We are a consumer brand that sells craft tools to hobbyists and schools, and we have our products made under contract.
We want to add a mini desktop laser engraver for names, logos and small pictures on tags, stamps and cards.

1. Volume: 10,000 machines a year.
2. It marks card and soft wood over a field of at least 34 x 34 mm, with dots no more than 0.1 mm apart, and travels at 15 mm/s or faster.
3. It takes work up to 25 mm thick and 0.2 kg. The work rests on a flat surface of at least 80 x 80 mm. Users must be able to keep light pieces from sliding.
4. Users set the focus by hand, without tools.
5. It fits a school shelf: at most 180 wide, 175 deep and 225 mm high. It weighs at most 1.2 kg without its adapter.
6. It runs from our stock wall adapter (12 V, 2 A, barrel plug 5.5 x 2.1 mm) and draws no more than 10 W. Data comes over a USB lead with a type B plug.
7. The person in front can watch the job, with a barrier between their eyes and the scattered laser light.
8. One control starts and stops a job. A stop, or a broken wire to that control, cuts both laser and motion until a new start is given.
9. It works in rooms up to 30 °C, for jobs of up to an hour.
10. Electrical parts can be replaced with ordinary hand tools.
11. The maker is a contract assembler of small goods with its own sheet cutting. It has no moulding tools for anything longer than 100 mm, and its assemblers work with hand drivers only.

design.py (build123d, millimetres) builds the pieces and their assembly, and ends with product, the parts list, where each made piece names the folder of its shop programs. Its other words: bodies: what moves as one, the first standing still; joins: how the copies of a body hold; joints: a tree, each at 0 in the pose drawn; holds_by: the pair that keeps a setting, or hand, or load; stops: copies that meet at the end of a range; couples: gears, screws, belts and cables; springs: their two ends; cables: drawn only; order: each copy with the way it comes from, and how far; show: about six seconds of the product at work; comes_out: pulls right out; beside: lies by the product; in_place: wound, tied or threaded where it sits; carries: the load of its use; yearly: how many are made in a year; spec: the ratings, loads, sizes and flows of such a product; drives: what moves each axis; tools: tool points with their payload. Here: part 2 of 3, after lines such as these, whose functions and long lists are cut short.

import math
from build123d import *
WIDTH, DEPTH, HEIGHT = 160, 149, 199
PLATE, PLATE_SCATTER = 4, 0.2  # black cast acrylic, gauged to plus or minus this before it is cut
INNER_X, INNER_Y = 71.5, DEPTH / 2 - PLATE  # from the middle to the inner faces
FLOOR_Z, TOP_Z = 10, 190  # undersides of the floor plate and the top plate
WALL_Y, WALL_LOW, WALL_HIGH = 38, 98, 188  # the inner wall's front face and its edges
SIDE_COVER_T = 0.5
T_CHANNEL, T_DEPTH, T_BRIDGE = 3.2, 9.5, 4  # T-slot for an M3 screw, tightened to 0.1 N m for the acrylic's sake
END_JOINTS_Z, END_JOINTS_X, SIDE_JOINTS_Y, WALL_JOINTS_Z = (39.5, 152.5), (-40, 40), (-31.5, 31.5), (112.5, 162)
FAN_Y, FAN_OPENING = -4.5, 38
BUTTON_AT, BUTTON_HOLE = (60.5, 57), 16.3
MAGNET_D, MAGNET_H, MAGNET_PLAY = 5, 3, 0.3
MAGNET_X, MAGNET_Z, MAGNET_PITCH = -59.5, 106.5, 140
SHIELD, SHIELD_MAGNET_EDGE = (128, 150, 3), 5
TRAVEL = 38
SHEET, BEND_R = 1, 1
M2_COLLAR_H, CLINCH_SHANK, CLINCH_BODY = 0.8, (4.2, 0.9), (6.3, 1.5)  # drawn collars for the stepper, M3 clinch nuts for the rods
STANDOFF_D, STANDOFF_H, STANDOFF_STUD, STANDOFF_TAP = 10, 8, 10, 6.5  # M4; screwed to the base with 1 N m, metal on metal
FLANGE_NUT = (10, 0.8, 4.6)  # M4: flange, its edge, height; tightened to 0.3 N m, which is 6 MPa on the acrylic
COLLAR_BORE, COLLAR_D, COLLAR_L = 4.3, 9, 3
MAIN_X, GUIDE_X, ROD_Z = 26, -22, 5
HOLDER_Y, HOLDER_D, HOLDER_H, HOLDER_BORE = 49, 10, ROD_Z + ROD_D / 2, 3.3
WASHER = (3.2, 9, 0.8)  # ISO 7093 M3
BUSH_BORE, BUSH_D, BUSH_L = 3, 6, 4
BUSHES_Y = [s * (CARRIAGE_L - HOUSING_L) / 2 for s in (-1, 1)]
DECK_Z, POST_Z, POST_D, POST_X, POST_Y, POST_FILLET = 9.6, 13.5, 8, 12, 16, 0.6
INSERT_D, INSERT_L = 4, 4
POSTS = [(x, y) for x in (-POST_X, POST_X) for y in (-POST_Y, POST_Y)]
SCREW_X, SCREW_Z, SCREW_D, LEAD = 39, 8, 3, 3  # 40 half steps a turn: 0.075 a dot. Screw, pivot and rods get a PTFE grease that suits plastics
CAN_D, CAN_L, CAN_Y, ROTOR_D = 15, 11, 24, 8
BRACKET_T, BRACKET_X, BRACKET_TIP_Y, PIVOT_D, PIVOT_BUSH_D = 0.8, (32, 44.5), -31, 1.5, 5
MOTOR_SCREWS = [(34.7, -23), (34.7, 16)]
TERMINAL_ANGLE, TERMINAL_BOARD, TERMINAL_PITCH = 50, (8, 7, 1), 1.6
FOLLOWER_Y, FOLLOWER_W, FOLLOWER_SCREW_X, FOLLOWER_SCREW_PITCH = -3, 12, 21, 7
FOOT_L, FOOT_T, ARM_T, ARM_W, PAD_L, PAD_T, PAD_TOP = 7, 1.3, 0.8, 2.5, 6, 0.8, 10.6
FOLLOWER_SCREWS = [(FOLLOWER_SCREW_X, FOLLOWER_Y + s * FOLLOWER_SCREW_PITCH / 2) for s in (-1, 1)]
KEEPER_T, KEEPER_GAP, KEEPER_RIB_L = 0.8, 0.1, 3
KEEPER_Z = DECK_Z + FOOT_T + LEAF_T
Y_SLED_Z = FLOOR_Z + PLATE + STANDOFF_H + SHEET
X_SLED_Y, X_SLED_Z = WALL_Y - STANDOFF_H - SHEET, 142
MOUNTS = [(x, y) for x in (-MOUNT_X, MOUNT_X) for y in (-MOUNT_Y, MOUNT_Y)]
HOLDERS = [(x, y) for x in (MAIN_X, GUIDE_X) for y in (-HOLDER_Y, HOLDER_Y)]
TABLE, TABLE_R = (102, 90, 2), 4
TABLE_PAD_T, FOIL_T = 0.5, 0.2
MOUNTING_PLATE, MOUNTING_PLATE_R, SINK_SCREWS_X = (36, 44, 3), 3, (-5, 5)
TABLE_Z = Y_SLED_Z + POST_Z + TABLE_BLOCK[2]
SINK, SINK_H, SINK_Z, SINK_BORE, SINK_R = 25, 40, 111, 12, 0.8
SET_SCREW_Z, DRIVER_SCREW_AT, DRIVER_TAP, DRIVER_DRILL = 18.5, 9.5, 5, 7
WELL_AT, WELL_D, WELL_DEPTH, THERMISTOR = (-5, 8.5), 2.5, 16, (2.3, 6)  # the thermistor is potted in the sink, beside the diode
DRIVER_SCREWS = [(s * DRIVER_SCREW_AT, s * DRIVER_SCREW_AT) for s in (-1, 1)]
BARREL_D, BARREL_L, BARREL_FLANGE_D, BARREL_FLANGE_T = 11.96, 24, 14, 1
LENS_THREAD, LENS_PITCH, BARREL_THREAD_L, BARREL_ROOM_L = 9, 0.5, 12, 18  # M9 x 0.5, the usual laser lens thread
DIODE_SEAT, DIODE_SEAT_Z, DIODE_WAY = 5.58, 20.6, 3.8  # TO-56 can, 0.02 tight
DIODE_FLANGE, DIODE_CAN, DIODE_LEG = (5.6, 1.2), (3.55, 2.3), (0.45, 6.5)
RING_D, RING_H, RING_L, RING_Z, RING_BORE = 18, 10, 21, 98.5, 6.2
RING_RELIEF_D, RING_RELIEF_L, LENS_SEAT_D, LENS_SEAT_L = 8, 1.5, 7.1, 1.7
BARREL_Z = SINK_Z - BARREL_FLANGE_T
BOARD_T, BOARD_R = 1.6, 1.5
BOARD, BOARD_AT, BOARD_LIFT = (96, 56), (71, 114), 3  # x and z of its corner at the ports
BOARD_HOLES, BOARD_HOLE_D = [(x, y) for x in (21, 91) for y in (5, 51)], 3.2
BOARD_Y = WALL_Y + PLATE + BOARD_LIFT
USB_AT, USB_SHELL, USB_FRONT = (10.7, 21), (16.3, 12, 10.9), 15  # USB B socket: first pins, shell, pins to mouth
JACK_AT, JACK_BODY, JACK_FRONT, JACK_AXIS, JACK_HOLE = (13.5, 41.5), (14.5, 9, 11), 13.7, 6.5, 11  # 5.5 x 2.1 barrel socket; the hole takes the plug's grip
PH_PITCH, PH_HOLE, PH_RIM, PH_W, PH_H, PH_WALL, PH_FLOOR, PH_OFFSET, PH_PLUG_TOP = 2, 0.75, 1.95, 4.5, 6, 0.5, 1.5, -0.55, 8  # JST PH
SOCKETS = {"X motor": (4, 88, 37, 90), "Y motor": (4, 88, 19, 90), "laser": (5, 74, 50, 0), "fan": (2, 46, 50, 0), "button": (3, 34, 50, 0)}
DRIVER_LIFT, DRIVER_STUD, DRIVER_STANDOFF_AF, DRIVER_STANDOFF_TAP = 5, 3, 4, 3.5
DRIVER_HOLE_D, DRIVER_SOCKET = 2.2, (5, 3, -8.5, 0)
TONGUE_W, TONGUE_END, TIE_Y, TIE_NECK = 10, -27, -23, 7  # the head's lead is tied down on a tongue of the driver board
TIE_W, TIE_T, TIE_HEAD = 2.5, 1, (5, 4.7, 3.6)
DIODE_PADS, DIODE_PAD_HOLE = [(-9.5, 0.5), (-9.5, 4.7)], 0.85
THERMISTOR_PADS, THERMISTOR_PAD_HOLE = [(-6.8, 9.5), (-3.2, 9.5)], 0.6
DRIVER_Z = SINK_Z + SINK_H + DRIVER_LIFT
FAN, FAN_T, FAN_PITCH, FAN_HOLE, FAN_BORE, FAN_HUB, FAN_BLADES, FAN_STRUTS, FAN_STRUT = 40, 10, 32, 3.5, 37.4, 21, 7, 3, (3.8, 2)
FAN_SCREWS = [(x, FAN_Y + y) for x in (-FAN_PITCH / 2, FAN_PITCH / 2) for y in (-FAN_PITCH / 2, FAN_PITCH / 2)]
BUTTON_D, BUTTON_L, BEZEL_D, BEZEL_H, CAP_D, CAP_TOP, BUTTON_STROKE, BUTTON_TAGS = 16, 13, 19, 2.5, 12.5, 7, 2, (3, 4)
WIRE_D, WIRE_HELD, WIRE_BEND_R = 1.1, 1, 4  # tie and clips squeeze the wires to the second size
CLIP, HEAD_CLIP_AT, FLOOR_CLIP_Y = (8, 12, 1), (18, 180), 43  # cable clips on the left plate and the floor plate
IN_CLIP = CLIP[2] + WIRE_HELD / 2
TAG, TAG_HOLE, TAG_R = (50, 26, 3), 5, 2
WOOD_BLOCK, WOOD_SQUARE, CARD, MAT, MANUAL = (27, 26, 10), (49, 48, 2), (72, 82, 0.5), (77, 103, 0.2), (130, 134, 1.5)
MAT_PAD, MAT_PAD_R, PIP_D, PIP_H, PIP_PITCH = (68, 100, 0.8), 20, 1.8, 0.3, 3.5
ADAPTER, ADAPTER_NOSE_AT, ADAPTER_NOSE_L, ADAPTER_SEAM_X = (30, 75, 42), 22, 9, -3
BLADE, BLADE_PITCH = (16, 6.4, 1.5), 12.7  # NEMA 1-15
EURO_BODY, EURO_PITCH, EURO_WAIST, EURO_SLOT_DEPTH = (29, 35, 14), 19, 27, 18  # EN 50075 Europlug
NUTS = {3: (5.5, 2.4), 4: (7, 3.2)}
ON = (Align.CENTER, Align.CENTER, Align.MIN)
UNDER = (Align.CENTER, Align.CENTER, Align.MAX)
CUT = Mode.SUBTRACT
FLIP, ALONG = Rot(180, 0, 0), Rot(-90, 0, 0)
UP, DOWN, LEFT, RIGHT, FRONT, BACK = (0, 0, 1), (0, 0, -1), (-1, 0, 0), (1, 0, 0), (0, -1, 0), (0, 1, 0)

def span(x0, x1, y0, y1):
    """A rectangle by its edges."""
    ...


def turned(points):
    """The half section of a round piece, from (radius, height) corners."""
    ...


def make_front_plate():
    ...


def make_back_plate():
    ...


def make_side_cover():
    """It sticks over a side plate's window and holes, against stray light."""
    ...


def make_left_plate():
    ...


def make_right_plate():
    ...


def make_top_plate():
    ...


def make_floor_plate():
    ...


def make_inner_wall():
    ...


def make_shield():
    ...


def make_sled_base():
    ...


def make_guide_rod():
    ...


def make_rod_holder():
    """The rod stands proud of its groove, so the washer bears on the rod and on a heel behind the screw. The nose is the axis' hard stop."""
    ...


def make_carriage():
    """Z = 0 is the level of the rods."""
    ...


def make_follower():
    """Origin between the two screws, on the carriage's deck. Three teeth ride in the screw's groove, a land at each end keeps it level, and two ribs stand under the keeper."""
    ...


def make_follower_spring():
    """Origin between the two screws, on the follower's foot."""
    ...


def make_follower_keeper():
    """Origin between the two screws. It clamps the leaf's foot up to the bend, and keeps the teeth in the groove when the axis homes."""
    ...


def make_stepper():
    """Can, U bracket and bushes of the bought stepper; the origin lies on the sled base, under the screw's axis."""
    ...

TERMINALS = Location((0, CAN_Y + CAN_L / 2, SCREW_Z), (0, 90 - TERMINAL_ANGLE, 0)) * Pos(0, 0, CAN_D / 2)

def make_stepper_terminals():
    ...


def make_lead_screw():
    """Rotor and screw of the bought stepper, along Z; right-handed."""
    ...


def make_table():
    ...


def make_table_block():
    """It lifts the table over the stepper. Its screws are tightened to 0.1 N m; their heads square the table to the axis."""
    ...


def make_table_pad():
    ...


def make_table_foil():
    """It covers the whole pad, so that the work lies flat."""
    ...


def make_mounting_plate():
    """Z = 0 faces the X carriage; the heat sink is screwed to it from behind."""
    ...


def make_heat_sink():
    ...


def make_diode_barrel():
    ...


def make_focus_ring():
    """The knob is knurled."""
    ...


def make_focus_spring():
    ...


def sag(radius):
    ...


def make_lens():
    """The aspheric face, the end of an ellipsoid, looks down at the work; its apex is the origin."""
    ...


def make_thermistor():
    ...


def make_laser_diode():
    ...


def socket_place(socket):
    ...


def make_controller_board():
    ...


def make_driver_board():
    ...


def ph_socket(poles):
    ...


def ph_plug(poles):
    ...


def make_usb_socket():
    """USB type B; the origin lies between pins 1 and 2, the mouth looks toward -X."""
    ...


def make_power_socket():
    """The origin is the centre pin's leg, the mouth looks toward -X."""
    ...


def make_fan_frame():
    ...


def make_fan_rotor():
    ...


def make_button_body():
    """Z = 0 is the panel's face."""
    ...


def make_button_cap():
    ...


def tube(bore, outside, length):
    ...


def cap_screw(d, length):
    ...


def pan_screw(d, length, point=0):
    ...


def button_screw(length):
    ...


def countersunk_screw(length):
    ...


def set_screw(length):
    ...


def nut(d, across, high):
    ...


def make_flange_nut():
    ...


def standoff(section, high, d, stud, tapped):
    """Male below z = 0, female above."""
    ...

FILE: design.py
def make_sled_standoff():
    with BuildSketch() as section:
        Circle(STANDOFF_D / 2)
    return standoff(section.sketch, STANDOFF_H, 4, STANDOFF_STUD, STANDOFF_TAP)


def make_driver_standoff():
    with BuildSketch() as section:
        RegularPolygon(DRIVER_STANDOFF_AF / 2, 6, major_radius=False)
    return standoff(section.sketch, DRIVER_LIFT, 2, DRIVER_STUD, DRIVER_STANDOFF_TAP)


def make_insert():
    with BuildPart() as insert:
        Cylinder(INSERT_D / 2, INSERT_L, align=UNDER)
        Hole(3 / 2)
    return insert.part


def make_clinch_nut():
    with BuildPart() as clinch:
        Cylinder(CLINCH_BODY[0] / 2, CLINCH_BODY[1], align=ON)
        Cylinder(CLINCH_SHANK[0] / 2, CLINCH_SHANK[1], align=UNDER)
        Hole(3 / 2)
    return clinch.part


def make_lock_nut():
    """ISO 10511 M3."""
    across, high = NUTS[3]
    with BuildPart() as lock:
        add(nut(3, across, high))
        revolve(turned([(1.5, high), (2.6, high), (2.2, 4), (1.5, 4)]), Axis.Z)
    return lock.part


def make_cable_clip():
    """The wires run along X, side by side under the arm, and slip in past its lip."""
    length, width, wall = CLIP
    under = wall + WIRE_HELD
    with BuildPart() as clip:
        with BuildSketch(Plane.YZ):
            add(span(-width / 2, width / 2, 0, wall))
            add(span(-width / 3 - wall, -width / 3, 0, under))
            add(span(-width / 3 - wall, width / 3 + wall, under, under + wall))
            add(span(width / 3, width / 3 + wall, under - WIRE_D / 2, under))
        extrude(amount=length / 2, both=True)
    return clip.part


def make_cable_tie():
    """Drawn tight round the neck of the driver board's tongue and the wires on it, which run along Y; its head hangs below."""
    high = BOARD_T + WIRE_HELD
    with BuildPart() as tie:
        with BuildSketch(Plane.XZ):
            with Locations((0, high / 2)):
                RectangleRounded(TIE_NECK + 2 * TIE_T, high + 2 * TIE_T, TIE_T)
                Rectangle(TIE_NECK, high, mode=CUT)
        extrude(amount=TIE_W / 2, both=True)
        Box(*TIE_HEAD, align=UNDER)
    return tie.part


def make_magnet():
    with BuildPart() as magnet:
        Cylinder(MAGNET_D / 2, MAGNET_H, align=ON)
        chamfer(magnet.edges().filter_by(GeomType.CIRCLE), 0.15)
    return magnet.part


# ================================================================ kit; each piece lies on Z = 0
def slab(size, radius=0):
    with BuildPart() as part:
        with BuildSketch():
            RectangleRounded(*size[:2], radius) if radius else Rectangle(*size[:2])
        extrude(amount=size[2])
    return part.part


def make_filter_tag():
    with BuildPart() as tag:
        add(slab(TAG, TAG_R))
        with Locations((TAG[0] / 2 - TAG_HOLE, TAG[1] / 2 - TAG_HOLE)):
            Hole(TAG_HOLE / 2)
    return tag.part


def make_sticky_mat():
    """A pad with rows of pips, on its backing film."""
    wide, long, thick = MAT_PAD
    with BuildSketch() as pad:
        Rectangle(wide, long)
        fillet(pad.vertices().group_by(Axis.Y)[0], MAT_PAD_R)
    field = offset(pad.sketch, -PIP_PITCH).face()
    rows = HexLocations(PIP_PITCH / 2, round(wide / PIP_PITCH) + 4, round(long / PIP_PITCH))
    with BuildPart() as mat:
        add(slab(MAT))
        extrude(pad.sketch, amount=MAT[2] + thick)
        with Locations(*[Pos(0, 0, MAT[2] + thick) * place for place in rows if field.is_inside(place.position)]):
            add(Solid.make_cylinder(PIP_D / 2, PIP_H), clean=False)
    return mat.part


def spindle(height, steps):
    """A round part along +X, its axis at that height, from (x, diameter) steps."""
    with BuildPart() as part:
        with BuildSketch(Plane.XY.offset(height)):
            Polygon((steps[0][0], 0), (steps[-1][0], 0), *[(x, d / 2) for x, d in reversed(steps)], align=None)
        revolve(axis=Axis((0, 0, height), (1, 0, 0)))
    return part.part


def bar(height, x0, x1, width, thick, radius):
    """A bar with rounded edges along +X, its axis at that height."""
    with BuildPart() as part:
        with BuildSketch(Plane.YZ.offset(x0)):
            with Locations((0, height)):
                RectangleRounded(width, thick, radius)
        extrude(amount=x1 - x0)
    return part.part


def bend_relief(x0, length, d0, d1, ribs=4):
    """The steps of a ribbed cable sleeve."""
    pitch, d = length / ribs, lambda k: d0 + (d1 - d0) * k / ribs
    return [p for k in range(ribs) for p in ((x0 + k * pitch, d(k) - 1.5), (x0 + k * pitch + 1, d(k) - 1.5), (x0 + k * pitch + 1, d(k)), (x0 + (k + 1) * pitch, d(k + 1)))]


def make_adapter_case():
    deep, long, high = ADAPTER
    with BuildPart() as case:
        with BuildSketch(Plane.YZ.offset(-deep / 2)):
            RectangleRounded(long, high, 5, align=(Align.CENTER, Align.MIN))
        extrude(amount=deep)
        fillet(case.edges().filter_by_position(Axis.X, deep / 2, deep) + case.edges().filter_by_position(Axis.X, -deep, -deep / 2), 1.5)
        add(Pos(0, ADAPTER_NOSE_AT, 0) * bar(high / 2, -deep / 2 - ADAPTER_NOSE_L, 0, 24, 26, 3))  # the nose that carries the blades
        add(Location((ADAPTER_SEAM_X, -long / 2, 0), -90) * spindle(high / 2, [(0, 14), (3, 12), (3, 10), (6, 10), *bend_relief(6, 14, 9.5, 6)]))
        with BuildSketch(Plane.YZ.offset(ADAPTER_SEAM_X)):  # seam of the two shells
            with Locations((0, high / 2)):
                Rectangle(long + 1, high + 1)
                RectangleRounded(long - 1.2, high - 1.2, 4.4, mode=CUT)
                Rectangle(long + 1, 15, align=(Align.MAX, Align.CENTER), mode=CUT)
        extrude(amount=0.3, both=True, mode=CUT)
        with BuildSketch(Plane.YZ.offset(deep / 2)):  # groove round the back
            with Locations((0, high / 2)):
                RectangleRounded(long - 3.4, high - 3.4, 3.3)
                RectangleRounded(long - 4.6, high - 4.6, 2.7, mode=CUT)
        extrude(amount=-0.5, mode=CUT)
    return case.part


def make_adapter_blade():
    long, wide, thick = BLADE
    with BuildPart() as blade:
        with BuildSketch() as outline:
            add(span(-long, 0, -wide / 2, wide / 2))
            fillet(outline.vertices().group_by(Axis.X)[0], 1.5)
            with Locations((-11.8, 0)):
                Circle(1.6, mode=CUT)
        extrude(amount=thick / 2, both=True)
    return blade.part


def make_plug_adapter():
    """Eight-sided at the pins, waisted at the socket, whose two outer openings take the power supply's blades to their root, or round pins."""
    long, wide, high = EURO_BODY
    with BuildPart() as body:
        with BuildSketch(Plane.YZ) as section:
            Rectangle(wide, high, align=(Align.CENTER, Align.MIN))
            chamfer(section.vertices(), 6)
        extrude(amount=long)
        with BuildSketch():
            half = [(0, wide / 2), (12, wide / 2), (20, EURO_WAIST / 2), (long, EURO_WAIST / 2)]
            Polygon(*[(x, -y) for x, y in half], *reversed(half), align=None)
        extrude(amount=high, mode=Mode.INTERSECT)
        with BuildSketch(Plane.YZ.offset(long)):
            with Locations((0, high / 2)):
                Rectangle(3, BLADE[1] + 2)
                with GridLocations(BLADE_PITCH, 0, 2, 1):
                    Rectangle(BLADE[2] + 1, BLADE[1] + 2)
                with GridLocations(EURO_PITCH - 1, 0, 2, 1):
                    Circle(2.8)
        extrude(amount=-EURO_SLOT_DEPTH, mode=CUT)
        with Locations((long - 5.5, 0, high)), GridLocations(2.5, 0, 3, 1):  # grip
            Box(0.8, 17, 0.8, mode=CUT)
        with Locations((11.5, 0, high)):  # recess for the rating
            Box(12, 17, 0.6, mode=CUT)
        with Locations((2, 0, high)), GridLocations(0, 18, 1, 2):  # catches of the pin carrier
            Box(1.5, 2.5, 1, mode=CUT)
        with GridLocations(0, EURO_PITCH, 1, 2):
            add(spindle(high / 2, [(-9, 3.8), (0, 3.8)]))
    return body.part


def make_power_plug_barrel():
    with BuildPart() as barrel:
        add(spindle(5, [(-10, 4.6), (-9.6, 5.3), (-8.6, 5.3), (-8.6, 4.8), (-8.2, 4.8), (-8.2, 5.5), (0, 5.5)]))
        add(spindle(5, [(-10, 2.1), (-1, 2.1)]), mode=CUT)
    return barrel.part


def make_marker_cap():
    with BuildPart() as cap:
        add(spindle(6, [(73, 10), (84, 10)]))
        add(bar(6, 84, 109, 12, 12, 1.5))
        add(bar(6, 109, 115, 11, 11, 1))
    return cap.part


def make_hex_key():
    """2.5 across flats, for the frame screws."""
    with BuildPart() as key:
        with BuildLine() as path:
            FilletPolyline((0, 0, 1.25), (53, 0, 1.25), (53, -18, 1.25), radius=3)
        with BuildSketch(Plane.YZ):
            with Locations((0, 1.25)):
                RegularPolygon(1.25, 6, major_radius=False)
        sweep(path=path.line)
    return key.part


def usb_grip(width, thick, length):
    with BuildPart() as grip:
        add(bar(thick / 2, 0, length, width, thick, 2))
        with Locations((0.45 * length, 0, thick)):  # thumb recess
            Box(0.6 * length, width - 5, 0.8, mode=CUT)
        add(spindle(thick / 2, [(length, 7.5), *bend_relief(length + 1, 9, 7.5, 6, 3)]))
    return grip.part


def usb_shell(height, width, thick):
    with BuildPart() as shell:
        add(bar(height, -12, 0, width, thick, 0.6))
        add(bar(height, -12, -3, width - 1.2, thick - 1.6, 0.3), mode=CUT)
    return shell.part


# ================================================================ places
SLEDS = [Location(Plane((0, X_SLED_Y, X_SLED_Z), x_dir=(0, 0, 1), z_dir=(0, -1, 0))), Pos(0, 0, Y_SLED_Z)]  # X, then Y
X_SLED, Y_SLED = SLEDS
CONTROLLER = Location(Plane((BOARD_AT[0], BOARD_Y, BOARD_AT[1]), x_dir=(-1, 0, 0), z_dir=(0, 1, 0)))
DRIVER = Pos(0, 0, DRIVER_Z)
BUTTON = Pos(*BUTTON_AT, TOP_Z + PLATE)
SOCKET_AT = {name: CONTROLLER * socket_place(socket) for name, socket in SOCKETS.items()}
FOUR_POLES, FIVE_POLES = [SOCKET_AT["X motor"], SOCKET_AT["Y motor"]], [SOCKET_AT["laser"], DRIVER * socket_place(DRIVER_SOCKET)]
THERMISTOR_Z = SINK_Z + SINK_H - WELL_DEPTH

# Each frame screw: the middle of its hole on the outer face, the way out, and the normal of the plate that holds its nut.
FRAME_JOINTS = (
    [((s * (INNER_X + PLATE), y, FLOOR_Z + PLATE / 2), (s, 0, 0), (0, 0, 1)) for s in (-1, 1) for y in SIDE_JOINTS_Y]
    + [((s * (INNER_X + PLATE), WALL_Y + PLATE / 2, z), (s, 0, 0), (0, -1, 0)) for s in (-1, 1) for z in WALL_JOINTS_Z]
    + [((s * (INNER_X + PLATE / 2), y, TOP_Z + PLATE), (0, 0, 1), (s, 0, 0)) for s in (-1, 1) for y in SIDE_JOINTS_Y]
    + [((s * (INNER_X + PLATE / 2), e * DEPTH / 2, z), (0, e, 0), (s, 0, 0)) for e in (-1, 1) for s in (-1, 1) for z in END_JOINTS_Z]
    + [((x, e * DEPTH / 2, TOP_Z + PLATE / 2), (0, e, 0), (0, 0, 1)) for e in (-1, 1) for x in END_JOINTS_X]
)
FRAME_SCREWS = [Location(Plane(at, x_dir=normal, z_dir=out)) for at, out, normal in FRAME_JOINTS]

SHIELD_AT = Location((178, 120.5, 0), -6)
ADAPTER_AT, POWER_PLUG_AT, PLUG_ADAPTER_AT = Location((234, -55, 0), -7), Location((193, -141, 0), -13), Location((147, -20, 0), -4)
MARKER_AT, USB_A_AT, USB_B_AT = Location((79, -116, 0), -1), Location((225, -255, 0), 84), Location((245, -279, 0), 96)
POWER_HANK_AT, USB_HANK_AT = Location((262, -136, 0), 13), Location((232, -222, 0), 78)


def on_sleds(*places):
    return [sled * place for sled in SLEDS for place in places]


if __name__ == "__main__":
    base, sled_standoff, rod, holder, carriage = make_sled_base(), make_sled_standoff(), make_guide_rod(), make_rod_holder(), make_carriage()
    follower, leaf, stepper, terminals, lead_screw = make_follower(), make_follower_spring(), make_stepper(), make_stepper_terminals(), make_lead_screw()
    bush, insert, magnet, washer, collar = tube(BUSH_BORE, BUSH_D, BUSH_L), make_insert(), make_magnet(), tube(*WASHER), tube(COLLAR_BORE, COLLAR_D, COLLAR_L)
    frame_screw, fan_screw, keeper, side_cover = cap_screw(3, 12), cap_screw(3, 20), make_follower_keeper(), make_side_cover()
    sled_screw, holder_screw, motor_screw, follower_screw = pan_screw(4, 10), pan_screw(3, 10), pan_screw(2, 3), pan_screw(2.2, 9.5, 1.76)
    board_screw, driver_screw, table_screw, head_screw = pan_screw(3, 12), pan_screw(2, 4), button_screw(10), countersunk_screw(8)
    m3_nut, flange_nut, lock_nut, clinch_nut, clip = nut(3, *NUTS[3]), make_flange_nut(), make_lock_nut(), make_clinch_nut(), make_cable_clip()
    board_spacer, driver_standoff = nut(3, NUTS[3][0], BOARD_LIFT), make_driver_standoff()
    socket_4, plug_4, socket_5, plug_5 = ph_socket(4), ph_plug(4), ph_socket(5), ph_plug(5)
    square, card, blade, pin = slab(WOOD_SQUARE), slab(CARD), make_adapter_blade(), spindle(EURO_BODY[2] / 2, [(-19, 2.5), (-18, 4), (-9, 4)])

    assembly = Compound(children=[
        Location(Plane.XZ.offset(INNER_Y)) * make_front_plate(),  # Front plate-1
        Location(Plane.XZ.offset(-DEPTH / 2)) * make_back_plate(),  # Back plate-1
        Location(Plane.YZ.offset(-INNER_X - PLATE)) * make_left_plate(),  # Left plate-1
        Location(Plane.YZ.offset(INNER_X)) * make_right_plate(),  # Right plate-1
        *[Location(Plane.YZ.offset(x)) * side_cover for x in (-INNER_X - PLATE - SIDE_COVER_T, INNER_X + PLATE)],  # Side cover
        Pos(0, 0, TOP_Z) * make_top_plate(),  # Top plate-1
        Pos(0, 0, FLOOR_Z) * make_floor_plate(),  # Floor plate-1
        Location(Plane.XZ.offset(-WALL_Y - PLATE)) * make_inner_wall(),  # Inner wall-1
        *[place * frame_screw for place in FRAME_SCREWS],  # Frame screw
        *[place * Pos(0, 0, -PLATE - T_BRIDGE - NUTS[3][1]) * m3_nut for place in FRAME_SCREWS],  # Frame nut
        *[Location((MAGNET_X, -DEPTH / 2, MAGNET_Z + s * MAGNET_PITCH / 2), (-90, 0, 0)) * magnet for s in (-1, 1)],  # Magnet
        *[place * base for place in SLEDS],  # Sled base
        *[place * clinch_nut for place in on_sleds(*[Pos(x, y, -SHEET) * FLIP for x, y in HOLDERS])],  # Clinch nut
        *[place * sled_standoff for place in on_sleds(*[Pos(x, y, -SHEET - STANDOFF_H) for x, y in MOUNTS])],  # Sled standoff
        *[place * collar for place in on_sleds(*[Pos(x, y) for x, y in MOUNTS])],  # Sled collar
        *[place * sled_screw for place in on_sleds(*[Pos(x, y, COLLAR_L) for x, y in MOUNTS])],  # Sled screw
        *[place * flange_nut for place in on_sleds(*[Pos(x, y, -SHEET - STANDOFF_H - PLATE) * FLIP for x, y in MOUNTS])],  # Sled nut
        *[place * holder for place in on_sleds(*[Location((x, y, 0), 180 * (y > 0)) for x, y in HOLDERS])],  # Rod holder
        *[place * washer for place in on_sleds(*[Pos(x, y, HOLDER_H) for x, y in HOLDERS])],  # Rod washer
        *[place * holder_screw for place in on_sleds(*[Pos(x, y, HOLDER_H + WASHER[2]) for x, y in HOLDERS])],  # Rod screw
        *[place * rod for place in on_sleds(*[Pos(x, 0, ROD_Z) * ALONG for x in (MAIN_X, GUIDE_X)])],  # Guide rod
        *[place * carriage for place in on_sleds(Pos(0, 0, ROD_Z))],  # Carriage
        *[place * bush for place in on_sleds(*[Pos(MAIN_X, y - BUSH_L / 2, ROD_Z) * ALONG for y in BUSHES_Y])],  # Bush
        *[place * insert for place in on_sleds(*[Pos(x, y, POST_Z) for x, y in POSTS])],  # Insert
        *[place * follower for place in on_sleds(Pos(FOLLOWER_SCREW_X, FOLLOWER_Y, DECK_Z))],  # Follower
        *[place * leaf for place in on_sleds(Pos(FOLLOWER_SCREW_X, FOLLOWER_Y, DECK_Z + FOOT_T))],  # Follower spring
        *[place * keeper for place in on_sleds(Pos(FOLLOWER_SCREW_X, FOLLOWER_Y, KEEPER_Z))],  # Follower keeper
        *[place * follower_screw for place in on_sleds(*[Pos(x, y, KEEPER_Z + KEEPER_T) for x, y in FOLLOWER_SCREWS])],  # Follower screw
        *[place * stepper for place in on_sleds(Pos(SCREW_X, 0))],  # Stepper
        *[place * terminals for place in on_sleds(Pos(SCREW_X, 0) * TERMINALS)],  # Stepper terminals
        *[place * lead_screw for place in on_sleds(Pos(SCREW_X, 0, SCREW_Z) * ALONG * Rot(0, 0, 180))],  # Lead screw
        *[place * motor_screw for place in on_sleds(*[Pos(x, y, BRACKET_T) for x, y in MOTOR_SCREWS])],  # Stepper screw
        Y_SLED * Pos(0, 0, POST_Z) * make_table_block(),  # Table block-1
        X_SLED * Pos(0, 0, POST_Z) * make_mounting_plate(),  # Mounting plate-1
        Pos(0, 0, TABLE_Z) * make_table(),  # Table-1
        *[Pos(x, y, TABLE_Z) * table_screw for x, y in POSTS],  # Table screw
        Pos(0, 0, TABLE_Z + TABLE[2]) * make_table_pad(),  # Table pad-1
        Pos(0, 0, TABLE_Z + TABLE[2] + TABLE_PAD_T) * make_table_foil(),  # Foil patch-1
        *[X_SLED * Pos(x, y, POST_Z + MOUNTING_PLATE[2]) * head_screw for x, y in POSTS],  # Head screw
        *[X_SLED * Pos(x, 0, POST_Z) * FLIP * head_screw for x in SINK_SCREWS_X],  # Head screw
        Pos(0, 0, SINK_Z) * make_heat_sink(),  # Heat sink-1
        Pos(0, BARREL_D / 2 + 6, SINK_Z + SET_SCREW_Z) * ALONG * set_screw(6),  # Set screw-1
        Pos(0, 0, BARREL_Z) * make_diode_barrel(),  # Diode barrel-1
        Pos(0, 0, BARREL_Z + DIODE_SEAT_Z) * make_laser_diode(),  # Laser diode-1
        Pos(0, 0, RING_Z + RING_L) * make_focus_spring(),  # Focus spring-1
        Pos(0, 0, RING_Z) * make_focus_ring(),  # Focus ring-1
        Pos(0, 0, RING_Z + RING_L - LENS_SEAT_L - sag(RING_BORE / 2)) * make_lens(),  # Lens-1
        Pos(*WELL_AT, THERMISTOR_Z) * make_thermistor(),  # Thermistor-1
        *[Pos(x, y, SINK_Z + SINK_H) * driver_standoff for x, y in DRIVER_SCREWS],  # Driver standoff
        DRIVER * make_driver_board(),  # Driver board-1
        *[DRIVER * Pos(x, y, BOARD_T) * driver_screw for x, y in DRIVER_SCREWS],  # Driver screw
        DRIVER * Pos(DRIVER_SOCKET[1], TIE_Y) * make_cable_tie(),  # Cable tie-1
        CONTROLLER * make_controller_board(),  # Controller board-1
        *[CONTROLLER * Pos(x, y, -BOARD_LIFT) * board_spacer for x, y in BOARD_HOLES],  # Board spacer
        *[CONTROLLER * Pos(x, y, -BOARD_LIFT - PLATE) * FLIP * board_screw for x, y in BOARD_HOLES],  # Board screw
        *[CONTROLLER * Pos(x, y, BOARD_T) * m3_nut for x, y in BOARD_HOLES],  # Board nut
        CONTROLLER * Pos(*USB_AT, BOARD_T) * make_usb_socket(),  # USB socket-1
        CONTROLLER * Pos(*JACK_AT, BOARD_T) * make_power_socket(),  # Power socket-1
        *[place * socket_4 for place in FOUR_POLES],  # Four pole socket
        *[place * plug_4 for place in FOUR_POLES],  # Four pole plug
        *[place * socket_5 for place in FIVE_POLES],  # Five pole socket
        *[place * plug_5 for place in FIVE_POLES],  # Five pole plug
        SOCKET_AT["fan"] * ph_socket(2),  # Two pole socket-1
        SOCKET_AT["fan"] * ph_plug(2),  # Two pole plug-1
        SOCKET_AT["button"] * ph_socket(3),  # Three pole socket-1
        SOCKET_AT["button"] * ph_plug(3),  # Three pole plug-1
        Pos(0, FAN_Y, TOP_Z - FAN_T) * make_fan_frame(),  # Fan frame-1
        Pos(0, FAN_Y, TOP_Z - FAN_T) * make_fan_rotor(),  # Fan rotor-1
        *[Pos(x, y, TOP_Z + PLATE) * fan_screw for x, y in FAN_SCREWS],  # Fan screw
        *[Pos(x, y, TOP_Z - FAN_T) * FLIP * lock_nut for x, y in FAN_SCREWS],  # Fan nut
        BUTTON * make_button_body(),  # Button body-1
        BUTTON * make_button_cap(),  # Button cap-1
        BUTTON * Pos(0, 0, -PLATE) * FLIP * Rot(0, 0, 30) * nut(BUTTON_D, 18, 3),  # Button nut-1
        Location(Plane.YZ.offset(-INNER_X)) * Pos(*HEAD_CLIP_AT) * clip,  # Cable clip-1
        Pos(0, FLOOR_CLIP_Y, FLOOR_Z + PLATE) * clip,  # Cable clip-2
        SHIELD_AT * make_shield(),  # Shield-1
        *[SHIELD_AT * Pos(SHIELD_MAGNET_EDGE - SHIELD[0] / 2, s * MAGNET_PITCH / 2) * magnet for s in (-1, 1)],  # Magnet
        ADAPTER_AT * make_adapter_case(),  # Adapter case-1
        *[ADAPTER_AT * Pos(-ADAPTER[0] / 2 - ADAPTER_NOSE_L, ADAPTER_NOSE_AT, ADAPTER[2] / 2 + s * BLADE_PITCH / 2) * blade for s in (-1, 1)],  # Adapter blade
        POWER_PLUG_AT * spindle(5, [(0, 8.5), (1, 9.5), (13, 9.5), (15, 8.5), *bend_relief(15, 12, 8.5, 6)]),  # Power plug grip-1
        POWER_PLUG_AT * make_power_plug_barrel(),  # Power plug barrel-1
        PLUG_ADAPTER_AT * make_plug_adapter(),  # Plug adapter-1
        *[PLUG_ADAPTER_AT * Pos(0, s * EURO_PITCH / 2) * pin for s in (-1, 1)],  # Plug adapter pin
        USB_A_AT * usb_grip(8, 15, 18),  # USB A grip-1
        USB_A_AT * usb_shell(7.5, 4.5, 12),  # USB A shell-1
        USB_B_AT * usb_grip(12, 11, 26),  # USB B grip-1
        USB_B_AT * usb_shell(5.5, 8, 7.3),  # USB B shell-1
        MARKER_AT * spindle(6, [(6, 10), (73, 10)]),  # Marker barrel-1
        MARKER_AT * make_marker_cap(),  # Marker cap-1
        MARKER_AT * spindle(6, [(0, 7), (0.5, 8), (6, 8)]),  # Marker end-1
        Location((81, -134, 0), 1) * make_hex_key(),  # Hex key-1
        Location((121, -232, 0), -3) * slab(MANUAL),  # Manual-1
        Location((-95, -138.5, 0), -2) * make_filter_tag(),  # Filter tag-1
        Location((-37.5, -125.5, 0), -8) * slab(WOOD_BLOCK),  # Wood block-1
        Location((34.5, -141, 0), -6) * square,  # Wood square-1
        Location((21, -127.5, WOOD_SQUARE[2]), -6) * square,  # Wood square-2
        Location((-86, -229, 0), -8) * card,  # Sample card-1
        Location((-99, -214.5, CARD[2]), -8) * card,  # Sample card-2
        Location((1, -232.5, 0), -5) * make_sticky_mat(),  # Sticky mat-1
    ])


# ================================================================ cables
def way(body, points, first, last, step=7):
    """A cable's smooth run through the points, each with its heading; it leaves along first and arrives along last.
    body: one name, or one for each point; between two bodies it hangs free."""
    points = [Vector(p) for p in points]
    bodies = [body] * len(points) if isinstance(body, str) else body
    turns = [(b - a).normalized() * (c - b).length + (c - b).normalized() * (b - a).length for a, b, c in zip(points, points[1:], points[2:])]
    headings = [h.normalized() for h in (Vector(first), *turns, Vector(last))]
    run = [(bodies[0], points[0], headings[0])]
    for k in range(1, len(points)):
        reach = (points[k] - points[k - 1]).length
        piece = Edge.make_bezier(points[k - 1], points[k - 1] + headings[k - 1] * (reach / 2.7), points[k] - headings[k] * (reach / 2.7), points[k])
        count = max(round(reach / step), 1) if bodies[k] == bodies[k - 1] else 1
        run += [(bodies[k], piece @ (n / count), piece % (n / count)) for n in range(1, count + 1)]
    return [[name, [round(v, 2) for v in p], [round(v, 3) for v in h]] for name, p, h in run]


def loom(colours, body, stations, first, last):
    """Wires side by side. Each station is the middle of the loom and the step from one wire to the next."""
    middle = (len(colours) - 1) / 2
    return [{"d": WIRE_D, "finish": f"{colour} plastic", "through": way(body, [Vector(at) + Vector(step) * (k - middle) for at, step in stations], first, last)} for k, colour in enumerate(colours)]


def station(place, z, pitch):
    at = (place * Pos(0, 0, z)).position
    return at, (place * Pos(pitch, 0, z)).position - at


def hank(place, lobes, d, steps, waist):
    """A lead wound in a figure of eight, twelve steps a turn. lobes: length, width and shrinkage a turn of each; waist: how far the crossing rises."""
    points = []
    for k in steps:
        t = math.pi * k / 6
        length, width, shrink = lobes[math.sin(t) < 0]
        size = 1 - shrink * k / 12
        points.append((place * Pos(size * length * math.sin(t), size * width / 2 * math.sin(2 * t), d * (0.6 + k / 24) + waist * math.cos(t) ** 4)).position)
    return points


def twist_tie(place, half_width, half_height):
    """One turn round a hank's waist, and the twisted tail."""
    turn = [(0, half_width * math.sin(math.pi * k / 4), 0.7 + half_height * (1 + math.cos(math.pi * k / 4))) for k in range(9)]
    points = [(place * Pos(*p)).position for p in (*turn, (-2, 8, 2 * half_height + 5))]
    return {"d": 1.2, "finish": "black plastic", "through": way("frame", points, points[1] - points[0], points[-1] - points[-2])}


MOTOR_COLOURS = ("white", "yellow", "black", "red")
X_TERMINALS, Y_TERMINALS = (station(sled * Pos(SCREW_X, 1) * TERMINALS, TERMINAL_BOARD[2] + 0.6, TERMINAL_PITCH) for sled in SLEDS)
X_PLUG, Y_PLUG, LASER_PLUG, HEAD_PLUG = (station(place, PH_PLUG_TOP, PH_PITCH) for place in (*FOUR_POLES, *FIVE_POLES))
FAN_PLUG, BUTTON_PLUG = (station(SOCKET_AT[name], PH_PLUG_TOP, PH_PITCH) for name in ("fan", "button"))


def head_stations():
    """The head's lead: an arch from its plug down to the tongue, then flat through the tie."""
    (x, y, z), r, flat = HEAD_PLUG[0], WIRE_BEND_R, DRIVER_Z + BOARD_T + WIRE_HELD / 2
    arch = [(y - r + r * math.cos(a), z + r * math.sin(a)) for a in map(math.radians, (45, 90, 135, 180))]
    sweep_in = [(y - 3 * r + r * math.cos(a), flat + r - r * math.sin(a)) for a in map(math.radians, (0, 45, 90))]
    run = [*arch, *sweep_in, (TIE_Y + TIE_W / 2, flat), (TIE_Y - TIE_W / 2, flat), (TONGUE_END + 1, flat), (TONGUE_END - 1, flat)]
    return [HEAD_PLUG, *[((x, *at), (max(PH_PITCH - 0.15 * k, WIRE_D + 0.1), 0, 0)) for k, at in enumerate(run)]]


ON_HEAD = head_stations()
HEAD_LOOP = [((-26, -54, 166), (0, -1.4, 0)), ((-60, -32, 174), (-1.2, -0.6, 0)), *[((IN_CLIP - INNER_X, HEAD_CLIP_AT[0] + y, HEAD_CLIP_AT[1]), (0, 0, 1.3)) for y in (-14, -6, 6, 14)],
             ((-68, 46, 180), (0, 0, 1.3)), ((-54, 60, 180), (0, 0, 1.3)), ((-32, 64, 177), (-0.2, -0.9, 1)), ((-11, 64, 168), (-1.1, -1.2, 0)), LASER_PLUG]

# Supply: wall adapter 12 V 2 A -> power socket J1 -> fuse F1 2 A -> rails on the controller board.
#   12 V, always on: fan 0.08 A (J6, two wires), and the regulator U9.
#   3.3 V from U9, 40 mA: controller U2, USB bridge U3 (J2, data only, behind the TVS array U8), flash U4, stop latch U1 and gate U7.
#   12 V behind the stop switch Q1, 0.65 A:
#     X stepper (chopper U5, J3) and Y stepper (U6, J4), four wires each. Half steps of 0.36 A in one phase or 0.25 A in both: 1.3 W a motor, 45 K over the room, none at rest.
#     Laser driver 0.35 A (J5, five wires: 12 V, ground, PWM, and two for the thermistor in the heat sink, which U2 reads; it stops the job at 55 C).
#   Laser diode: 0.74 A from the driver board's current regulator, two wires inside the heat sink. PWM makes the dots, and the weak beam for focusing and placing.
#   Button (J7, three wires, changeover): a press, a broken wire or a pulled plug clears U1. That opens Q1, puts U5 and U6 to sleep and blocks the PWM at U7,
#     and so it stays until U2 gives a new start edge. No brakes, encoders or limit switches.
CABLES = [
    # X motor: over the sled's upper edge, behind it to the left notch, down to its plug.
    *loom(MOTOR_COLOURS, "frame", [X_TERMINALS, ((-39, 17, 188), (-0.8, -1, -0.3)), ((-42.5, 26, 188.6), (-1.2, -0.2, 0)), ((-50, 33.5, 188.4), (-0.2, -1.2, 0)), ((-58, 34, 188), (-0.2, -1.2, 0)),
                                   ((-65, 41, 187), (-1.2, -0.1, 0)), ((-60, 52, 181), (-0.9, 0.3, -0.8)), ((-47, 59, 168), (0, 1.3, 0)), ((-34, 62, 156), (0.8, 0, 1.3)), ((-22, 62, 151), (0, 0, 2)), X_PLUG], (-1, 0, 0), (0, -1, 0)),
    # Y motor: down beside the can, across under the sled through the clip, up the left rear corner.
    *loom(MOTOR_COLOURS, "frame", [Y_TERMINALS, ((49, 37, 34), (1.2, -0.3, -0.6)), ((50, 42, 25), (0.9, -0.9, 0)), ((42, 43, 17.5), (0, -1.3, 0)),
                                   *[((x, FLOOR_CLIP_Y, FLOOR_Z + PLATE + IN_CLIP), (0, -1.3, 0)) for x in (30, 10, -10, -30)],
                                   ((-46, 44, 17.5), (-0.3, -1.3, 0)), ((-56, 48, 27), (-1, -0.9, 0)), ((-58, 50, 45), (-1.5, -0.4, 0)), ((-58, 52, 90), (-1.5, -0.4, 0)), ((-48, 58, 122), (-1.1, 0, 1)),
                                   ((-23, 62, 133), (0, 0, 2)), Y_PLUG], (0, 1, 0), (0, -1, 0)),
    *loom(("red", "black", "yellow", "green", "white"), ["head"] * len(ON_HEAD) + ["frame"] * len(HEAD_LOOP), ON_HEAD + HEAD_LOOP, (0, 0, 1), (0, -1, 0)),
    # Fan: round its right side, under the right vent, through the right notch.
    *loom(("red", "black"), "frame", [((0, FAN_Y - FAN / 2, 181), (1.2, 0, 0)), ((6, -31, 183), (0.3, 1, -0.6)), ((22, -28, 186), (0, 0, -1.2)), ((27, -5, 187), (0, 0, -1.2)), ((31, 12, 187), (0, 0, -1.2)), ((48, 20, 187), (0, 0, -1.2)),
                                      ((64, 27, 185), (0, 0, -1.2)), ((66, 40, 179), (0, 0, -1.2)), ((60, 49, 172), (0, 0, -1.2)), ((34, 63, 167), (-1, 0, -1)), ((26, 60, 164), (-2, 0, 0)), FAN_PLUG], (0, -1, 0), (0, -1, 0)),
    # Button: break contact, common, make contact.
    *loom(("red", "white", "black"), "frame", [((*BUTTON_AT, TOP_Z + PLATE - BUTTON_L - BUTTON_TAGS[1]), (0, BUTTON_TAGS[0], 0)), ((56, 61, 166), (0, 2, -0.7)), ((43, 63, 162), (-1.2, 1.2, 0)), BUTTON_PLUG], (0, 0, -1), (0, -1, 0)),
    # Laser diode: anode, then cathode.
    *[{"d": 0.8, "finish": f"{colour} plastic", "through": way("head", [(0, s, BARREL_Z + DIODE_SEAT_Z + DIODE_FLANGE[1] + DIODE_LEG[1]), (-2, s + 0.5, 148), (-6, (s + y) / 2, 152.6), (x, y, DRIVER_Z)], UP, (-0.3, 0, 1))}
      for colour, s, (x, y) in zip(("red", "black"), (-1, 1), DIODE_PADS)],
    # Thermistor.
    *[{"d": 0.5, "finish": "black plastic", "through": way("head", [(WELL_AT[0] + s, WELL_AT[1], THERMISTOR_Z + THERMISTOR[1]), (WELL_AT[0] + s, WELL_AT[1], SINK_Z + SINK_H - 2),
                                                                    (WELL_AT[0] + s, WELL_AT[1], SINK_Z + SINK_H), (x, y, DRIVER_Z)], UP, UP)} for s, (x, y) in zip((-0.4, 0.4), THERMISTOR_PADS)],
    twist_tie(POWER_HANK_AT, 5, 7.5), twist_tie(USB_HANK_AT, 6, 9.5),

    {"d": 2.6, "finish": "black rubber", "through": way("frame", [(ADAPTER_AT * Pos(ADAPTER_SEAM_X, -ADAPTER[1] / 2 - 20, ADAPTER[2] / 2)).position, (233, -123, 15), (250, -131, 8), *hank(POWER_HANK_AT, ((56, 50, 0.08), (41, 29, 0.07)), 2.6, range(1, 55), 2),
                                                                   (240, -147, 10), (POWER_PLUG_AT * Pos(27, 0, 5)).position], (-0.12, -1, 0), (-1, 0.23, 0), 12)},
    {"d": 3.6, "finish": "black rubber", "through": way("frame", [(USB_B_AT * Pos(36, 0, 5.5)).position, *hank(USB_HANK_AT, ((42, 36, 0.11), (55, 24, 0.02)), 3.6, range(1, 30), 8), (USB_A_AT * Pos(28, 0, 7.5)).position], (-0.1, 1, 0), FRONT, 12)},
]


# ================================================================ product
def copies(name, *numbers):
    return [f"{name}-{n}" for n in numbers]


def of_sled(k, name, count=1):
    """The copies of a piece that belong to sled k: 0 is X, 1 is Y."""
    return copies(name, *range(k * count + 1, (k + 1) * count + 1))


def sled_way(k, *direction):
    return [round(v) for v in (SLEDS[k] * Pos(*direction)).position - SLEDS[k].position]


def sled_point(k, *point):
    return list((SLEDS[k] * Pos(*point)).position)


def put(names, come_from=None, travel=30):
    return {"put": names, "from": list(come_from), "travel": travel} if come_from else {"put": names}


def in_turn(numbers, *kinds):
    """Fastenings, each finished before the next is begun: one hand holds the loose piece while the other drives. kinds: (name, the way it comes from)."""
    return [put([f"{name}-{n}"], come_from) for n in numbers for name, come_from in kinds]


def frame_joints(nut_from, screw_from, *numbers):
    return in_turn(numbers, ("Frame nut", nut_from), ("Frame screw", screw_from))


def sled_steps(k):
    """One sled, built and greased aside. Its four studs locate it in the plate."""
    axis, up, down, ahead = "XY"[k], sled_way(k, 0, 0, 1), sled_way(k, 0, 0, -1), sled_way(k, 0, 1, 0)
    # The carriage is moulded round its bushes and comes from no side
    slide = [put(of_sled(k, "Bush", 2)), put(of_sled(k, "Carriage"), up), put(of_sled(k, "Insert", 4), up), put(of_sled(k, "Guide rod", 2), ahead, 100)]
    sled = [put(of_sled(k, "Sled base")), put(of_sled(k, "Clinch nut", 4), down),
            *in_turn(range(4 * k + 1, 4 * k + 5), ("Sled collar", up), ("Sled screw", up), ("Sled standoff", down)),
            put(of_sled(k, "Rod holder", 4), up), {"group": f"{axis} slide", "steps": slide}, put([f"@{axis} slide"], up),
            *in_turn(range(4 * k + 1, 4 * k + 5), ("Rod washer", up), ("Rod screw", up)),
            put(of_sled(k, "Stepper") + of_sled(k, "Stepper terminals") + of_sled(k, "Lead screw"), up), put(of_sled(k, "Stepper screw", 2), up),
            put(of_sled(k, "Follower"), up), put(of_sled(k, "Follower spring"), up), put(of_sled(k, "Follower keeper"), up), put(of_sled(k, "Follower screw", 2), up)]
    return [{"group": f"{axis} sled", "steps": sled}, put([f"@{axis} sled"], up, 40), put(of_sled(k, "Sled nut", 4), down)]


def sled_moving(k):
    kinds = (("Carriage", 1), ("Bush", 2), ("Insert", 4), ("Follower", 1), ("Follower spring", 1), ("Follower keeper", 1), ("Follower screw", 2))
    return [c for name, count in kinds for c in of_sled(k, name, count)]


def made(folder, material, finish, **more):
    return {"folder": folder, "material": material, "finish": finish, **more}


def bought(name, material, finish, grams, **more):
    return {"bought": name, "material": material, "finish": finish, "grams": grams, **more}


def thread(male, d, pitch, start, end):
    return {"male": male, "d": d, "pitch": pitch, "from": list(start), "to": list(end)}


def stainless(name):
    return {"bought": name, "finish": "stainless steel"}


FOUR = (1, 2, 3, 4)
BLACK = "#17181a plastic"
STEPPER = "lead screw stepper motor 15 mm, bipolar, 20 steps, 10 ohm, 5 V, greased screw 3 x 3 lead, on a U bracket"
FAN_UNIT = "brushless fan motor with impeller, 40 x 40 x 10, 12 V 1 W, 11 m3/h"
BUTTON_UNIT = "panel push button 16 mm, momentary, changeover, plastic, 3 A"
ADAPTER_UNIT = "plug-in power supply 100-240 V to 12 V, 2 A, 24 W, DC plug 5.5 x 2.1"
USB_LEAD, MARKER, PLUG_ADAPTER = "USB lead A to B, 0.6 m", "marker pen with eraser cap", "travel plug adapter, flat blades to Europlug"
KIT = ["Shield-1", "Magnet-3", "Magnet-4", "Adapter case-1", "Adapter blade-1", "Adapter blade-2", "Power plug grip-1", "Power plug barrel-1", "Plug adapter-1", "Plug adapter pin-1", "Plug adapter pin-2",
       "USB A grip-1", "USB A shell-1", "USB B grip-1", "USB B shell-1", "Marker barrel-1", "Marker cap-1", "Marker end-1", "Hex key-1", "Manual-1", "Filter tag-1", "Wood block-1",
       "Wood square-1", "Wood square-2", "Sample card-1", "Sample card-2", "Sticky mat-1"]
POLES = {"Two": 2, "Three": 3, "Four": 4, "Five": 5}
BOARD_PORTS = ["Two pole {}-1", "Three pole {}-1", "Four pole {}-1", "Four pole {}-2", "Five pole {}-1"]
BOARD_SOCKETS, BOARD_PLUGS = ([port.format(half) for port in BOARD_PORTS] for half in ("socket", "plug"))
HALF = TRAVEL / 2
FOCUS_IN, FOCUS_OUT = (360 * (RING_Z + height - BARREL_Z) / LENS_PITCH for height in (RING_H, RING_L))

product = {
    "name": "Mini desktop laser engraver",
    "yearly": 10000,
    "pieces": {
        "Front plate": made("front_plate", "acrylic", BLACK),
        "Back plate": made("back_plate", "acrylic", BLACK),
        "Left plate": made("left_plate", "acrylic", BLACK),
        "Right plate": made("right_plate", "acrylic", BLACK),
        "Top plate": made("top_plate", "acrylic", BLACK),
        "Floor plate": made("floor_plate", "acrylic", BLACK),
        "Inner wall": made("inner_wall", "acrylic", BLACK),
        "Shield": made("shield", "acrylic", "#9c1020 plastic"),
        "Sled base": made("sled_base", "galvanised steel DX51D", "zinc steel", threads=[thread(False, 2, 0.4, (x, y, 0), (x, y, -SHEET - M2_COLLAR_H)) for x, y in MOTOR_SCREWS]),
        "Guide rod": made("guide_rod", "stainless steel 420", "stainless steel"),
        "Rod holder": made("rod_holder", "acetal (POM)", "black plastic"),
        "Carriage": made("carriage", "PPS-GF40", "#232426 plastic"),
        "Follower": made("follower", "acetal (POM)", "white plastic"),
        "Follower spring": made("follower_spring", "stainless spring steel 301", "stainless steel", flexible=True),
        "Follower keeper": made("follower_keeper", "galvanised steel DX51D", "zinc steel"),
        "Table block": made("table_block", "acrylic", BLACK),
        "Table": made("table", "acrylic", "#cf1820 plastic"),
        "Table pad": made("table_pad", "card", "#d9ab84"),
        "Mounting plate": made("mounting_plate", "aluminium 5052-H32", "#2b2c2f"),
        "Heat sink": made("heat_sink", "aluminium 6063-T6", "#2b2c2f"),
        "Diode barrel": made("diode_barrel", "brass C360", "brass", threads=[thread(False, LENS_THREAD, LENS_PITCH, (0, 0, 0), (0, 0, BARREL_THREAD_L))]),
        "Focus ring": made("focus_ring", "aluminium 6061-T6", "#2b2c2f", threads=[thread(True, LENS_THREAD, LENS_PITCH, (0, 0, RING_L), (0, 0, RING_H + RING_RELIEF_L))]),
        "Focus spring": made("focus_spring", "stainless steel 304", "stainless steel"),
        "Controller board": made("controller_board", "FR4", "green"),
        "Driver board": made("driver_board", "FR4", "green"),
        "Filter tag": made("filter_tag", "acrylic", "#c9b582 plastic"),
        "Frame screw": stainless("ISO4762 M3x12"),
        "Frame nut": stainless("ISO4032 M3"),
        "Fan screw": stainless("ISO4762 M3x20"),
        "Fan nut": stainless("ISO10511 M3"),
        "Sled screw": stainless("ISO7045 M4x10"),
        "Sled standoff": bought("round male-female standoff M4 x 8 + 10, outside 10, aluminium, stud with nylon locking patch", "aluminium", "aluminium", 1.8,
                                threads=[thread(True, 4, 0.7, (0, 0, 0), (0, 0, -STANDOFF_STUD)), thread(False, 4, 0.7, (0, 0, STANDOFF_H), (0, 0, STANDOFF_H - STANDOFF_TAP))]),
        "Sled nut": bought("flange nut M4, smooth, class 8, zinc plated", "steel, class 8", "zinc steel", 1.46, threads=[thread(False, 4, 0.7, (0, 0, 0), (0, 0, FLANGE_NUT[2]))]),
        "Rod screw": {"bought": "ISO7045 M3x10", "finish": "blackened steel"},
        "Rod washer": bought("large washer ISO7093 M3, 9 x 0.8", "steel", "blackened steel", 0.35),
        "Stepper screw": {"bought": "ISO7045 M2x3"},
        "Follower screw": {"bought": "TAPPING 2.2x9.5"},
        "Table screw": stainless("ISO7380 M3x10"),
        "Head screw": stainless("ISO10642 M3x8"),
        "Set screw": {"bought": "ISO4026 M3x6"},
        "Driver screw": {"bought": "ISO7045 M2x4"},
        "Board screw": stainless("ISO7045 M3x12"),
        "Board nut": stainless("ISO4032 M3"),
        "Clinch nut": {"bought": "CLINCH M3"},
        "Insert": {"bought": "INSERT M3x4"},
        "Magnet": {"bought": "MAGNET 5x3", "finish": "nickel"},
        "Sled collar": bought("aluminium round spacer M4 x 3, plain, outside 9", "aluminium", "aluminium", 0.4),
        "Board spacer": bought("hexagon standoff M3 x 3, female-female, 5.5 across flats, brass", "brass", "brass", 0.5, threads=[thread(False, 3, 0.5, (0, 0, 0), (0, 0, BOARD_LIFT))]),
        "Driver standoff": bought("male-female hexagon standoff M2 x 5 + 3, 4 across flats, brass", "brass", "brass", 0.58,
                                  threads=[thread(True, 2, 0.4, (0, 0, 0), (0, 0, -DRIVER_STUD)), thread(False, 2, 0.4, (0, 0, DRIVER_LIFT), (0, 0, DRIVER_LIFT - DRIVER_STANDOFF_TAP))]),
        "Bush": bought("sintered bronze bush 3 x 6 x 4", "sintered bronze SINT-A50, oil-soaked", "bronze", 0.56),
        "Stepper": bought(STEPPER, "steel, copper", "zinc steel", 13),
        "Stepper terminals": bought(STEPPER, "phenolic laminate, tinned pins", "#c9801e plastic", 0.2),
        "Lead screw": bought(STEPPER, "stainless steel, bonded magnet", "stainless steel", 5),
        "Cable clip": bought("self-adhesive cable clip 12 x 8, nylon", "pa66", "black plastic", 0.2),
        "Cable tie": bought("cable tie 2.5 x 100, nylon, 80 N", "pa66", "natural white nylon", 0.3, flexible=True),
        "Foil patch": bought("self-adhesive aluminium foil 0.2, die cut to the table's outline, 102 x 90", "aluminium", "aluminium", 2.9),
        "Side cover": bought("black polycarbonate sheet 0.5, die cut to drawing, with an adhesive rim", "PC", BLACK, 8.2),
        "Laser diode": bought("laser diode 450 nm, TO-56, 4.5 V 0.8 A, 3.6 W in, 1 W of light", "copper, steel", "gold", 0.3),
        "Lens": bought("moulded aspheric laser focusing lens 7 mm, f 10 mm, glass, coated for 450 nm", "glass", "clear glass", 0.18),
        "Thermistor": bought("NTC thermistor 10k B3950, epoxy bead on insulated leads", "epoxy", "black plastic", 0.1),
        "USB socket": bought("USB B socket for boards, right-angled", "brass, pbt", "nickel", 3.5),
        "Power socket": bought("barrel jack DC-005, 5.5 x 2.1, 2.5 A", "pbt", "black plastic", 1.65),
        **{f"{word} pole socket": bought(f"JST PH socket B{n}B-PH-K, {n} poles, 2 A", "pa66", "white plastic", round(0.05 * (n + 1), 2)) for word, n in POLES.items()},
        **{f"{word} pole plug": bought(f"JST PH plug PHR-{n} with crimped contacts, 2 A", "pa66", "white plastic", round(0.05 * (n + 1), 2)) for word, n in POLES.items()},
        "Fan frame": bought(FAN_UNIT, "pbt, glass-filled", "black plastic", 9.9),
        "Fan rotor": bought(FAN_UNIT, "pbt, glass-filled, on a steel ring magnet", "#3a3a3e plastic", 6.8),
        "Button body": bought(BUTTON_UNIT, "pa66", "#2a2b2d plastic", 3.2, threads=[thread(True, BUTTON_D, 1, (0, 0, 0), (0, 0, -BUTTON_L))]),
        "Button cap": bought(BUTTON_UNIT, "PC", "#22c7bd plastic", 0.8),
        "Button nut": bought(BUTTON_UNIT, "nickel brass", "nickel", 2, threads=[thread(False, BUTTON_D, 1, (0, 0, 0), (0, 0, 3))]),
        "Adapter case": bought(ADAPTER_UNIT, "PC-ABS V0", "#2a2a2c plastic", 90),
        "Adapter blade": bought(ADAPTER_UNIT, "brass, nickel plated", "nickel", 1.1),
        "Power plug grip": bought(ADAPTER_UNIT, "pvc", "black plastic", 3),
        "Power plug barrel": bought(ADAPTER_UNIT, "brass, nickel plated", "nickel", 1.2),
        "Plug adapter": bought(PLUG_ADAPTER, "ABS V0", "#2a2a2c plastic", 9),
        "Plug adapter pin": bought(PLUG_ADAPTER, "brass, nickel plated", "nickel", 1),
        "USB A grip": bought(USB_LEAD, "pvc", "black plastic", 4),
        "USB A shell": bought(USB_LEAD, "steel, nickel plated", "nickel", 1.3),
        "USB B grip": bought(USB_LEAD, "pvc", "black plastic", 5),
        "USB B shell": bought(USB_LEAD, "steel, nickel plated", "nickel", 1.5),
        "Marker barrel": bought(MARKER, "PP", "white plastic", 3),
        "Marker cap": bought(MARKER, "PP", "black plastic", 2.5),
        "Marker end": bought(MARKER, "PP", "black plastic", 0.3),
        "Hex key": bought("hexagon key 2.5, 54 x 19", "steel", "nickel", 3),
        "Wood block": bought("beech block 27 x 26 x 10, to engrave", "beech", "beech", 5, prop=True),
        "Wood square": bought("basswood square 49 x 48 x 2, to engrave", "basswood", "#f3ead0", 2, prop=True),
        "Sample card": bought("kraft card 72 x 82, to engrave", "card", "#efc79b", 2, prop=True),
        "Sticky mat": bought("anti-slip gel mat 68 x 100, on its backing film", "silicone", "#e4e5e9 plastic", 9),
        "Manual": bought("printed booklet 130 x 134", "paper", "#f4f4f8", 15),
    },
    "bodies": {
        "frame": ["Floor plate-1"],
        "head": [*sled_moving(0), "Mounting plate-1", *copies("Head screw", *FOUR, 5, 6), "Heat sink-1", "Set screw-1", "Diode barrel-1", "Laser diode-1", "Focus spring-1",
                 "Thermistor-1", *copies("Driver standoff", 1, 2), "Driver board-1", *copies("Driver screw", 1, 2), "Five pole socket-2", "Five pole plug-2", "Cable tie-1"],
        "table": [*sled_moving(1), "Table block-1", "Table-1", *copies("Table screw", *FOUR), "Table pad-1", "Foil patch-1"],
        "X rotor": ["Lead screw-1"],
        "Y rotor": ["Lead screw-2"],
        "focus ring": ["Focus ring-1", "Lens-1"],
        "fan rotor": ["Fan rotor-1"],
        "button cap": ["Button cap-1"],
    },
    "joins": [
        *[[f"Carriage-{k + 1}", c, "overmould"] for k in (0, 1) for c in of_sled(k, "Bush", 2)],
        *[[c, f"Sled base-{k + 1}", "press"] for k in (0, 1) for c in of_sled(k, "Clinch nut", 4)],
        # The knurled inserts are set in hot
        *[[c, host, "press"] for k, host in enumerate(("Carriage-1", "Carriage-2")) for c in of_sled(k, "Insert", 4)],
        *[[f"Magnet-{n}", "Front plate-1" if n < 3 else "Shield-1", "glue"] for n in FOUR],
        ["Cable clip-1", "Left plate-1", "glue"], ["Cable clip-2", "Floor plate-1", "glue"],
        ["Side cover-1", "Left plate-1", "glue"], ["Side cover-2", "Right plate-1", "glue"],
        # Table, pad and foil stick by tape. With the pad peeled off the four screws come out through the table, and it lifts off with its block
        ["Table-1", "Table block-1", "glue"], ["Table pad-1", "Table-1", "glue"], ["Foil patch-1", "Table pad-1", "glue"],
        # A ring of heat-conducting epoxy in the entry, behind the flange, secures a diode that came out at its lower limit.
        ["Laser diode-1", "Diode barrel-1", "press"], ["Laser diode-1", "Diode barrel-1", "glue"],
        ["Lens-1", "Focus ring-1", "glue"], ["Thermistor-1", "Heat sink-1", "glue"], ["Cable tie-1", "Driver board-1", "tie"],
        *[[c, "Controller board-1", "solder"] for c in ["USB socket-1", "Power socket-1", *BOARD_SOCKETS]],
        ["Five pole socket-2", "Driver board-1", "solder"], ["Wood square-2", "Wood square-1", "rests"], ["Sample card-2", "Sample card-1", "rests"],
        # The plugs hold by their contacts and two small lugs, and pull out by hand
        *[[plug, socket, "press"] for plug, socket in zip(BOARD_PLUGS, BOARD_SOCKETS)], ["Five pole plug-2", "Five pole socket-2", "press"],
    ],
    "joints": [
        {"name": "X", "type": "slide", "on": "frame", "moves": "head", "at": sled_point(0, MAIN_X, 0, ROD_Z), "axis": RIGHT, "range": [-HALF, HALF]},
        {"name": "Y", "type": "slide", "on": "frame", "moves": "table", "at": sled_point(1, MAIN_X, 0, ROD_Z), "axis": BACK, "range": [-HALF, HALF]},
        {"name": "X screw", "type": "hinge", "on": "frame", "moves": "X rotor", "at": sled_point(0, SCREW_X, CAN_Y, SCREW_Z), "axis": RIGHT},
        {"name": "Y screw", "type": "hinge", "on": "frame", "moves": "Y rotor", "at": sled_point(1, SCREW_X, CAN_Y, SCREW_Z), "axis": BACK},
        # As drawn the spot lies on the table; four turns out it lies 32 higher.
        {"name": "focus", "type": "screw", "on": "head", "moves": "focus ring", "at": [0, 0, BARREL_Z], "axis": DOWN, "pitch": LENS_PITCH, "range": [FOCUS_IN, FOCUS_OUT], "comes_out": True,
         "holds_by": ["Focus spring-1", "Focus ring-1"]},
        {"name": "fan", "type": "hinge", "on": "frame", "moves": "fan rotor", "at": [0, FAN_Y, TOP_Z - FAN_T], "axis": UP},
        {"name": "button", "type": "slide", "on": "frame", "moves": "button cap", "at": [*BUTTON_AT, TOP_Z + PLATE], "axis": DOWN, "range": [0, BUTTON_STROKE]},
    ],
    "stops": [
        {"joint": "X", "at": HALF, "between": ["Carriage-1", "Rod holder-1"]}, {"joint": "X", "at": -HALF, "between": ["Carriage-1", "Rod holder-2"]},
        {"joint": "Y", "at": -HALF, "between": ["Carriage-2", "Rod holder-5"]}, {"joint": "Y", "at": HALF, "between": ["Carriage-2", "Rod holder-6"]},
        {"joint": "focus", "at": FOCUS_IN, "between": ["Focus ring-1", "Diode barrel-1"]},
    ],
    "couples": [{"follows": f"{axis} screw", "drive": axis, "ratio": -360 / LEAD, "between": [f"Lead screw-{n}", f"Follower-{n}"]} for n, axis in ((1, "X"), (2, "Y"))],
    # At 0.36 A a motor gives 1.5 mN m running and 2.2 holding. Greased (friction 0.1), 2 N of thrust take 1.3 at the teeth and 0.15 at the pivots.
    # With the leaf's drag on teeth and pivots, a loaded table (0.5 N) takes 0.6 mN m, and 1.0 once the grease has gone (friction 0.25).
    "drives": [
        *[{"joint": axis, "by": [f"Stepper-{n}", f"Lead screw-{n}"], "rated": 2, "peak": 3, "speed": 20} for n, axis in ((1, "X"), (2, "Y"))],
        {"joint": "fan", "by": ["Fan frame-1", "Fan rotor-1"], "rated": 0.0005, "peak": 0.001, "speed": 36000},
    ],
    "tools": [{"on": "Table-1", "at": [0, 0, TABLE_Z + TABLE[2]], "payload_kg": 0.2}, {"on": "Heat sink-1", "at": [0, 0, RING_Z], "payload_kg": 0}],
